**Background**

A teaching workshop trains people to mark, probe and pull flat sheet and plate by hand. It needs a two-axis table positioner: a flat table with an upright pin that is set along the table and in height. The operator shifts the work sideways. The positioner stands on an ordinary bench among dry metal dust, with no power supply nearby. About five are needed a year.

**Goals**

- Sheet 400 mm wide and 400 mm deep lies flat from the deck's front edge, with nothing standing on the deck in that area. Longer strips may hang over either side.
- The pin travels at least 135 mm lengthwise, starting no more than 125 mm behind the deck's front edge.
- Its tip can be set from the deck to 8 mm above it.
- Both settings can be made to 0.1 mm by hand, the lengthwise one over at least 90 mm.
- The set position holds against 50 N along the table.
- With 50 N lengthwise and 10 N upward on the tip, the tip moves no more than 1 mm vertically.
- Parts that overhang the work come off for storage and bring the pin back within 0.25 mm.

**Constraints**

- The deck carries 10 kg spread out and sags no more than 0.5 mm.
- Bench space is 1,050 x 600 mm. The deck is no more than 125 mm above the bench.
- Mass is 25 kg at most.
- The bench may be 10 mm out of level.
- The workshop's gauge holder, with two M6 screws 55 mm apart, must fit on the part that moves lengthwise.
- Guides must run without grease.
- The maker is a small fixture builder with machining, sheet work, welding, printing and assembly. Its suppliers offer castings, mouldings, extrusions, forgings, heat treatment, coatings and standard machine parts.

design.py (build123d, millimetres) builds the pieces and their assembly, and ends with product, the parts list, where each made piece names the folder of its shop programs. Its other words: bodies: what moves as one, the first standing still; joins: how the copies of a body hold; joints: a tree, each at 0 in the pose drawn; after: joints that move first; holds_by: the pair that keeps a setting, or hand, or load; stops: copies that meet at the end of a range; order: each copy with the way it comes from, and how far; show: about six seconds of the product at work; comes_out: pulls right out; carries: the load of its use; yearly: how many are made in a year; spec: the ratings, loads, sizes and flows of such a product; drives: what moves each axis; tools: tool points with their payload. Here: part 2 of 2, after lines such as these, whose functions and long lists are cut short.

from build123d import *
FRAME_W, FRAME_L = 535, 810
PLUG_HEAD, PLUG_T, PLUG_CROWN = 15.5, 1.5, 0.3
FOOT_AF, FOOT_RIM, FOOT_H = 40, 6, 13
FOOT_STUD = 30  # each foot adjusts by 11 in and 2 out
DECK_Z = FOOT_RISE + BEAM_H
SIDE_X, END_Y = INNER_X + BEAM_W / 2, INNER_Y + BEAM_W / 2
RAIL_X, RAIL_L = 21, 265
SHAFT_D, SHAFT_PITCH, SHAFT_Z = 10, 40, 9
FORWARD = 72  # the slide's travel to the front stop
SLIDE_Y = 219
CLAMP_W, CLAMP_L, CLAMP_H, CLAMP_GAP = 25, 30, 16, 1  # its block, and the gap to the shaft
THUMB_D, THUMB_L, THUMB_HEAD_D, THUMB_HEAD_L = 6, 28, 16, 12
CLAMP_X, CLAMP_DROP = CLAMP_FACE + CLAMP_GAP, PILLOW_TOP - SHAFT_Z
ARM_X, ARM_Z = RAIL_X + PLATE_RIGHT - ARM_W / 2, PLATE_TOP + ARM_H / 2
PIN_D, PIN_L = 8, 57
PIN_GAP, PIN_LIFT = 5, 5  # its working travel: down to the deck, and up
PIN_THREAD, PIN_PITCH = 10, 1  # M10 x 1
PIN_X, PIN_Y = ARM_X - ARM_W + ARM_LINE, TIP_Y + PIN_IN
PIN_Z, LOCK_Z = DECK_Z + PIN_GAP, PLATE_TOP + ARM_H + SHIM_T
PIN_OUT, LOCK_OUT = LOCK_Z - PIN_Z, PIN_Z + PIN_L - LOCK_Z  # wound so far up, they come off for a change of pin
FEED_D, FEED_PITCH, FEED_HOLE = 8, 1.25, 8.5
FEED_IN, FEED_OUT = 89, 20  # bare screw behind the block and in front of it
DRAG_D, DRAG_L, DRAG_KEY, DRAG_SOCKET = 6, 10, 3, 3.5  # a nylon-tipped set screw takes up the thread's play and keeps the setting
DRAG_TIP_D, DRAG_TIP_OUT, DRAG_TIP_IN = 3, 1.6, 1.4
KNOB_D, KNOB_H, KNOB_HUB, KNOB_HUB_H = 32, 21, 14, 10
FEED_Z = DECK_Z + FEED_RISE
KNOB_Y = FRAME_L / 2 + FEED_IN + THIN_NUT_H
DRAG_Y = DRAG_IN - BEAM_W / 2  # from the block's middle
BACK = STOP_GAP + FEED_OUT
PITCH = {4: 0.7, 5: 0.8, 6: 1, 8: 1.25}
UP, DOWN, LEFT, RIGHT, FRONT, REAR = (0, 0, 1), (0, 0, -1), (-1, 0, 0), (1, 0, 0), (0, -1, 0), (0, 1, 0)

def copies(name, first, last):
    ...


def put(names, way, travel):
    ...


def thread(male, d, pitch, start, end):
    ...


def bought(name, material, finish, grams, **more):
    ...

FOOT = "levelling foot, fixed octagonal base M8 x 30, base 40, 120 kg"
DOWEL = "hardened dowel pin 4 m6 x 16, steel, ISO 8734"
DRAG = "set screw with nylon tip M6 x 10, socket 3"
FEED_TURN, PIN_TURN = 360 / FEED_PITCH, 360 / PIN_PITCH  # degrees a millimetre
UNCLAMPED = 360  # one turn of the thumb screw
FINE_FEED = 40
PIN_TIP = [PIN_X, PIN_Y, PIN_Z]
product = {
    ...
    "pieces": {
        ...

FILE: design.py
        "Drag screw": bought(DRAG, "steel, 45H", "black steel", 1.19, threads=thread(True, DRAG_D, PITCH[DRAG_D], [0, 0, DRAG_TIP_OUT], [0, 0, DRAG_L])),
        "Drag tip": bought(DRAG, "pa66", "white nylon", 0.024),
        "Slide dowel": bought(DOWEL, "hardened steel, 60 HRC", "ground steel", 1.57),
        "Bracket dowel": bought(DOWEL, "hardened steel, 60 HRC", "ground steel", 1.57),
        "Fastening plate": bought("fastening plate with locating lugs, from the standard fastening set for profile, slot 8", "mild steel", "zinc steel", 12),
        "Beam cap": bought("end cap for profile 40 x 80", "pa6", "black plastic", 11),
        "Hole plug": bought("hole plug 12 mm, flat head 15.5, panel 0.8 to 3.2", "pa66", "black plastic", 0.64),
        "Foot base": bought(FOOT, "pa6", "black plastic", 12),
        "Foot stud": bought(FOOT, "zinc steel", "zinc steel", 15, threads=thread(True, 8, PITCH[8], [0, 0, FOOT_H], [0, 0, FOOT_H + FOOT_STUD])),
        "Side tape": bought("acrylic foam bonding tape 19 x 1, 728 long", "foam", "grey foam", 10),
        "End tape": bought("acrylic foam bonding tape 19 x 1, 150 long", "foam", "grey foam", 2),
        "Slot nut": bought("T-slot nut for profile, slot 8, M6, drop-in with ball, steel", "mild steel", "zinc steel", 13.8,
                           threads=thread(False, 6, PITCH[6], [0, 0, 1.2], [0, 0, -6.4])),
        "Foot slot nut": bought("T-slot nut for profile, slot 8, M8, drop-in with ball, steel", "mild steel", "zinc steel", 12.6,
                                threads=thread(False, 8, PITCH[8], [0, 0, 1.2], [0, 0, -6.4])),
        "Arm slot nut": bought("T-slot nut for profile, slot 6, M5, drop-in with ball, steel", "mild steel", "zinc steel", 6.4,
                               threads=thread(False, 5, PITCH[5], [0, 0, 0.9], [0, 0, -5])),
        "Pin washer": bought("shim ring 10 x 16 x 1, steel, DIN 988", "steel strip, cold rolled", "blackened steel", 0.962),
        "Corner screw": {"bought": "ISO7380 M8x20", "finish": "zinc steel"},
        "Bearer screw": {"bought": "ISO7380 M8x20", "finish": "zinc steel"},
        "Ledge screw": {"bought": "ISO7380 M6x12", "finish": "zinc steel"},
        "Bracket screw": {"bought": "ISO4762 M6x30", "finish": "zinc steel"},
        "Bar screw": {"bought": "ISO4762 M6x40", "finish": "zinc steel"},
        "Post screw": {"bought": "ISO4762 M6x65", "finish": "zinc steel"},
        "Rail screw": {"bought": "ISO7380 M6x16", "finish": "zinc steel"},
        "Block screw": {"bought": "ISO4762 M6x35", "finish": "zinc steel"},
        "Pillow screw": {"bought": "ISO7380 M6x12", "finish": "zinc steel"},
        "Plate screw": {"bought": "ISO7380 M6x20", "finish": "zinc steel"},
        "Clamp bolt": {"bought": "ISO10642 M4x16", "finish": "zinc steel"},
        "Stop screw": {"bought": "ISO4762 M6x10", "finish": "zinc steel"},
        "Seat screw": {"bought": "ISO4762 M6x10", "finish": "zinc steel"},
        "Arm screw": {"bought": "ISO7380 M5x20", "finish": "zinc steel"},
        "Holder screw": {"bought": "ISO10642 M5x35", "finish": "zinc steel"},
        "Stop nut": {"bought": "ISO4032 M6"},
        "Knob nut": {"bought": "ISO4035 M8", "finish": "blackened steel"},
        "Foot nut": {"bought": "ISO4035 M8"},
        "Foot washer": {"bought": "ISO7089 M8"},
    },
    "bodies": {
        "frame": ["Left beam-1"],
        "slide": ["Slide plate-1", "Carriage plate-1", "Clamp block-1", "Arm-1", "Pin holder-1", "Pin bush-1", "Pin washer-1",
                  *[copy for name in ("Pillow block", "Liner", "Pillow screw", "Plate screw") for copy in copies(name, 1, 4)],
                  *[copy for name in ("Slide dowel", "Clamp bolt", "Seat screw", "Arm screw", "Arm slot nut", "Holder screw", "Arm cap") for copy in copies(name, 1, 2)]],
        "thumb screw": ["Thumb screw-1", "Clamp pad-1"],
        "feed screw": ["Feed screw-1", "Feed cap-1", "Star knob-1", "Knob bush-1", "Knob nut-1"],
        "pin": ["Pin-1"],
        "lock nut": ["Lock nut-1"],
    },
    "joins": [
        *[[f"Beam cap-{k}", "Left beam-1" if k % 2 else "Right beam-1", "press"] for k in range(1, 5)],
        *[[f"Hole plug-{k}", "Left beam-1" if k <= 4 else "Right beam-1", "snap"] for k in range(1, 9)],
        *[[f"{kind} tape-{k + 1}", other, "glue"] for kind, count in (("Side", 2), ("End", 4)) for k in range(count) for other in (f"{kind} ledge-{k + 1}", "Deck-1")],
        *[[f"Liner-{k}", f"Pillow block-{k}", "press"] for k in range(1, 5)],  # they come clipped in by a bead
        ["Arm cap-1", "Arm-1", "glue"],
        ["Arm cap-2", "Pin holder-1", "glue"],
        ["Pin bush-1", "Pin holder-1", "press"],
        ["Clamp pad-1", "Thumb screw-1", "press"],
        *[[f"Slide dowel-{k}", "Slide plate-1", "press"] for k in (1, 2)],
        *[[f"Bracket dowel-{k}", f"Bar bracket-{k}", "press"] for k in (1, 2)],
    ],
    # Y: the slide is pushed by hand. Drawn back, it meets the cap of the greased feed screw, which sets its place at 1.25 a turn;
    # the thumb screw then clamps it straight to the rail, so that no play of the feed reaches the pin.
    # Z: a hexagon key winds the pin in its bush, 1 a turn, and the knurled nut locks it.
    "joints": [
        {"name": "y", "type": "slide", "on": "frame", "moves": "slide", "at": [RAIL_X, SLIDE_Y, DECK_Z + SHAFT_Z], "axis": REAR, "range": [-FORWARD, BACK],
         "after": {"clamp": UNCLAMPED, "feed": FEED_OUT * FEED_TURN}, "holds_by": ["Clamp pad-1", "Rail-1"]},
        {"name": "clamp", "type": "screw", "on": "slide", "moves": "thumb screw", "at": [RAIL_X + CLAMP_X, SLIDE_Y, DECK_Z + SHAFT_Z], "axis": RIGHT,
         "pitch": PITCH[THUMB_D], "range": [0, CLAMP_W * 360 / PITCH[THUMB_D]], "comes_out": True},
        {"name": "feed", "type": "screw", "on": "frame", "moves": "feed screw", "at": [RAIL_X, END_Y + DRAG_Y, FEED_Z], "axis": REAR, "pitch": FEED_PITCH,
         "range": [-FEED_IN * FEED_TURN, FEED_OUT * FEED_TURN], "after": {"clamp": UNCLAMPED, "y": -FORWARD}, "holds_by": ["Drag tip-1", "Feed screw-1"]},
        {"name": "z", "type": "screw", "on": "slide", "moves": "pin", "at": [PIN_X, PIN_Y, ARM_Z], "axis": UP, "pitch": PIN_PITCH,
         "range": [-PIN_GAP * PIN_TURN, PIN_OUT * PIN_TURN], "after": {"lock": PIN_GAP * PIN_TURN}, "comes_out": True, "holds_by": ["Lock nut-1", "Pin washer-1"]},
        {"name": "lock", "type": "screw", "on": "pin", "moves": "lock nut", "at": [PIN_X, PIN_Y, LOCK_Z], "axis": UP, "pitch": PIN_PITCH,
         "range": [0, LOCK_OUT * PIN_TURN], "comes_out": True},
    ],
    "drives": [],  # both axes are worked by hand: there are no motors, cables, boards or supply
    "stops": [
        {"joint": "y", "at": -FORWARD, "between": ["Clamp block-1", "Stop screw-1"]},
        {"joint": "y", "at": BACK, "between": ["Slide plate-1", "Feed cap-1"]},
        {"joint": "feed", "at": -FEED_IN * FEED_TURN, "between": ["Knob nut-1", "Rear block-1"]},
        {"joint": "feed", "at": FEED_OUT * FEED_TURN, "between": ["Feed cap-1", "Rear block-1"]},
        {"joint": "z", "at": -PIN_GAP * PIN_TURN, "between": ["Pin-1", "Deck-1"]},
    ],
    "tools": [{"on": "Pin-1", "at": PIN_TIP, "payload_kg": 1}],  # an estimate, as are all the loads
    "carries": [{"on": ["Deck-1"], "newtons": 100}, {"on": ["Pin-1"], "newtons": 10}],
    "order": [
        {"put": ["Bearer-1"]},
        put(copies("Fastening plate", 9, 10), LEFT, 20),
        put(copies("Fastening plate", 11, 12), RIGHT, 20),
        put(copies("Bearer screw", 1, 2), LEFT, 30),
        put(copies("Bearer screw", 3, 4), RIGHT, 30),
        put("Left beam-1", FRONT, 300),
        put("Right beam-1", FRONT, 300),
        put(copies("Slot nut", 1, 6), FRONT, 750),
        {"group": "front", "steps": [
            {"put": ["Cross beam-1"]},
            put(copies("Slot nut", 7, 10) + ["Slot nut-15"], RIGHT, 450),
            put(copies("Fastening plate", 1, 2), LEFT, 20),
            put(copies("Fastening plate", 5, 6), RIGHT, 20),
            put(copies("Corner screw", 1, 2), LEFT, 30),
            put(copies("Corner screw", 5, 6), RIGHT, 30)]},
        {"group": "rear", "steps": [
            {"put": ["Rear beam-1"]},
            put(copies("Slot nut", 11, 14) + copies("Slot nut", 16, 18), RIGHT, 450),
            put(copies("Fastening plate", 3, 4), LEFT, 20),
            put(copies("Fastening plate", 7, 8), RIGHT, 20),
            put(copies("Corner screw", 3, 4), LEFT, 30),
            put(copies("Corner screw", 7, 8), RIGHT, 30)]},
        put("@front", FRONT, 60),
        put("@rear", REAR, 60),  # the corner screws stay loose until here, and are then tightened to 20 N m through the key holes
        put(copies("Foot slot nut", 1, 2), FRONT, 60),
        put(copies("Foot slot nut", 3, 4), REAR, 60),
        *[step for k in range(1, 5) for step in (
            {"group": f"foot {k}", "steps": [{"put": [f"Foot base-{k}", f"Foot stud-{k}"]}, put(f"Foot nut-{k}", UP, 30), put(f"Foot washer-{k}", UP, 30)]},
            put(f"@foot {k}", DOWN, 30))],
        put(copies("Side ledge", 1, 2) + copies("End ledge", 1, 4), UP, 50),
        put(copies("Ledge screw", 1, 3), RIGHT, 30),
        put(copies("Ledge screw", 4, 6), LEFT, 30),
        put(copies("Ledge screw", 7, 10), REAR, 30),
        put(copies("Ledge screw", 11, 14), FRONT, 30),
        *[step for k, out, into in ((1, FRONT, REAR), (2, REAR, FRONT)) for step in (
            {"group": f"bracket {k}", "steps": [{"put": [f"Bar bracket-{k}"]}, put(f"Bracket dowel-{k}", out, 20)]},
            put(f"@bracket {k}", into, 20))],
        put("Bracket screw-1", REAR, 40),
        put("Bracket screw-2", FRONT, 40),
        put(copies("Bar post", 1, 2), UP, 50),
        put("Backing bar-1", UP, 30),
        put(copies("Bar screw", 1, 4), DOWN, 60),
        put(copies("Post screw", 1, 2), DOWN, 80),  # they line up the bearer, whose own screws are then tightened through the key holes
        put(copies("Side tape", 1, 2) + copies("End tape", 1, 4), UP, 20),
        {"group": "deck", "steps": [{"put": ["Deck-1"]}, put("Stop screw-1", UP, 20), put("Stop nut-1", DOWN, 20)]},
        put("@deck", UP, 20),
        put("Rail-1", UP, 20),
        put(copies("Rail screw", 1, 3), UP, 30),
        *[put([f"Pillow block-{k}", f"Liner-{k}"], FRONT, 180) for k in (2, 4, 1, 3)],
        {"group": "carriage", "steps": [
            {"put": ["Clamp block-1"]},
            put("Carriage plate-1", UP, 20),
            put(copies("Clamp bolt", 1, 2), UP, 30),
            {"group": "thumb", "steps": [{"put": ["Thumb screw-1"]}, put("Clamp pad-1", LEFT, 10)]},
            put("@thumb", RIGHT, 40)]},
        put("@carriage", UP, 30),
        put(copies("Pillow screw", 1, 4), UP, 30),  # tightened with the blocks on the shafts, which line them up
        {"group": "plate", "steps": [{"put": ["Slide plate-1"]}, put(copies("Slide dowel", 1, 2), UP, 20)]},
        put("@plate", UP, 30),
        put(copies("Plate screw", 1, 4) + copies("Seat screw", 1, 2), UP, 30),
        put("Rear block-1", UP, 30),
        put(copies("Block screw", 1, 2), UP, 50),
        {"group": "feed", "steps": [{"put": ["Feed screw-1"]}, put("Knob nut-1", REAR, 30), put(["Star knob-1", "Knob bush-1"], REAR, 30)]},
        put("@feed", REAR, 80),
        put("Feed cap-1", FRONT, 20),  # run on by the fingers until it bottoms, with high-strength thread locker
        put(["Drag screw-1", "Drag tip-1"], RIGHT, 50),
        put("Arm-1", UP, 30),
        put(copies("Arm screw", 1, 2), UP, 30),
        put(copies("Arm slot nut", 1, 2), FRONT, 100),
        {"group": "holder", "steps": [{"put": ["Pin holder-1"]}, put("Pin bush-1", DOWN, 30)]},
        put("@holder", LEFT, 30),
        put(copies("Holder screw", 1, 2), LEFT, 50),
        put("Pin-1", UP, 60),
        put("Pin washer-1", UP, 30),
        put("Lock nut-1", UP, 30),
        put("Arm cap-1", FRONT, 20),
        put("Arm cap-2", FRONT, 20),
        put(copies("Beam cap", 1, 2), FRONT, 20),
        put(copies("Beam cap", 3, 4), REAR, 20),
        put(copies("Hole plug", 1, 4), LEFT, 20),
        put(copies("Hole plug", 5, 8), RIGHT, 20),
    ],
    "show": [
        {"move": {"lock": PIN_GAP * PIN_TURN, "clamp": UNCLAMPED}, "seconds": 0.4},
        {"move": {"z": PIN_LIFT * PIN_TURN, "feed": FEED_OUT * FEED_TURN}, "seconds": 0.6},
        {"move": {"y": BACK}, "seconds": 0.8},
        {"move": {"feed": (FEED_OUT - FINE_FEED) * FEED_TURN, "y": BACK - FINE_FEED}, "seconds": 1.2},
        {"move": {"clamp": 0}, "seconds": 0.3},
        {"move": {"z": -PIN_GAP * PIN_TURN}, "seconds": 0.8},
        {"move": {"z": 0, "clamp": UNCLAMPED}, "seconds": 0.5},
        {"move": {"y": -FORWARD}, "seconds": 1},
        {"move": {"y": 0, "feed": 0}, "seconds": 0.7},
        {"move": {"clamp": 0, "lock": 0}, "seconds": 0.3},
    ],
    "spec": {
        "size": [FRAME_L / 2 + KNOB_Y + KNOB_H, FRAME_W + 2 * PLUG_T, PIN_Z + PIN_L],
        "grams": 18000,
        "work": [{"drive": "y", "by": "hand", "out": "y", "travel": FORWARD + BACK, "newtons": 50}],
        "loads": [{"on": "Pin-1", "newtons": 10, "way": UP, "at": PIN_TIP}, {"on": "Pin-1", "newtons": 50, "way": FRONT, "at": PIN_TIP}],
    },
}
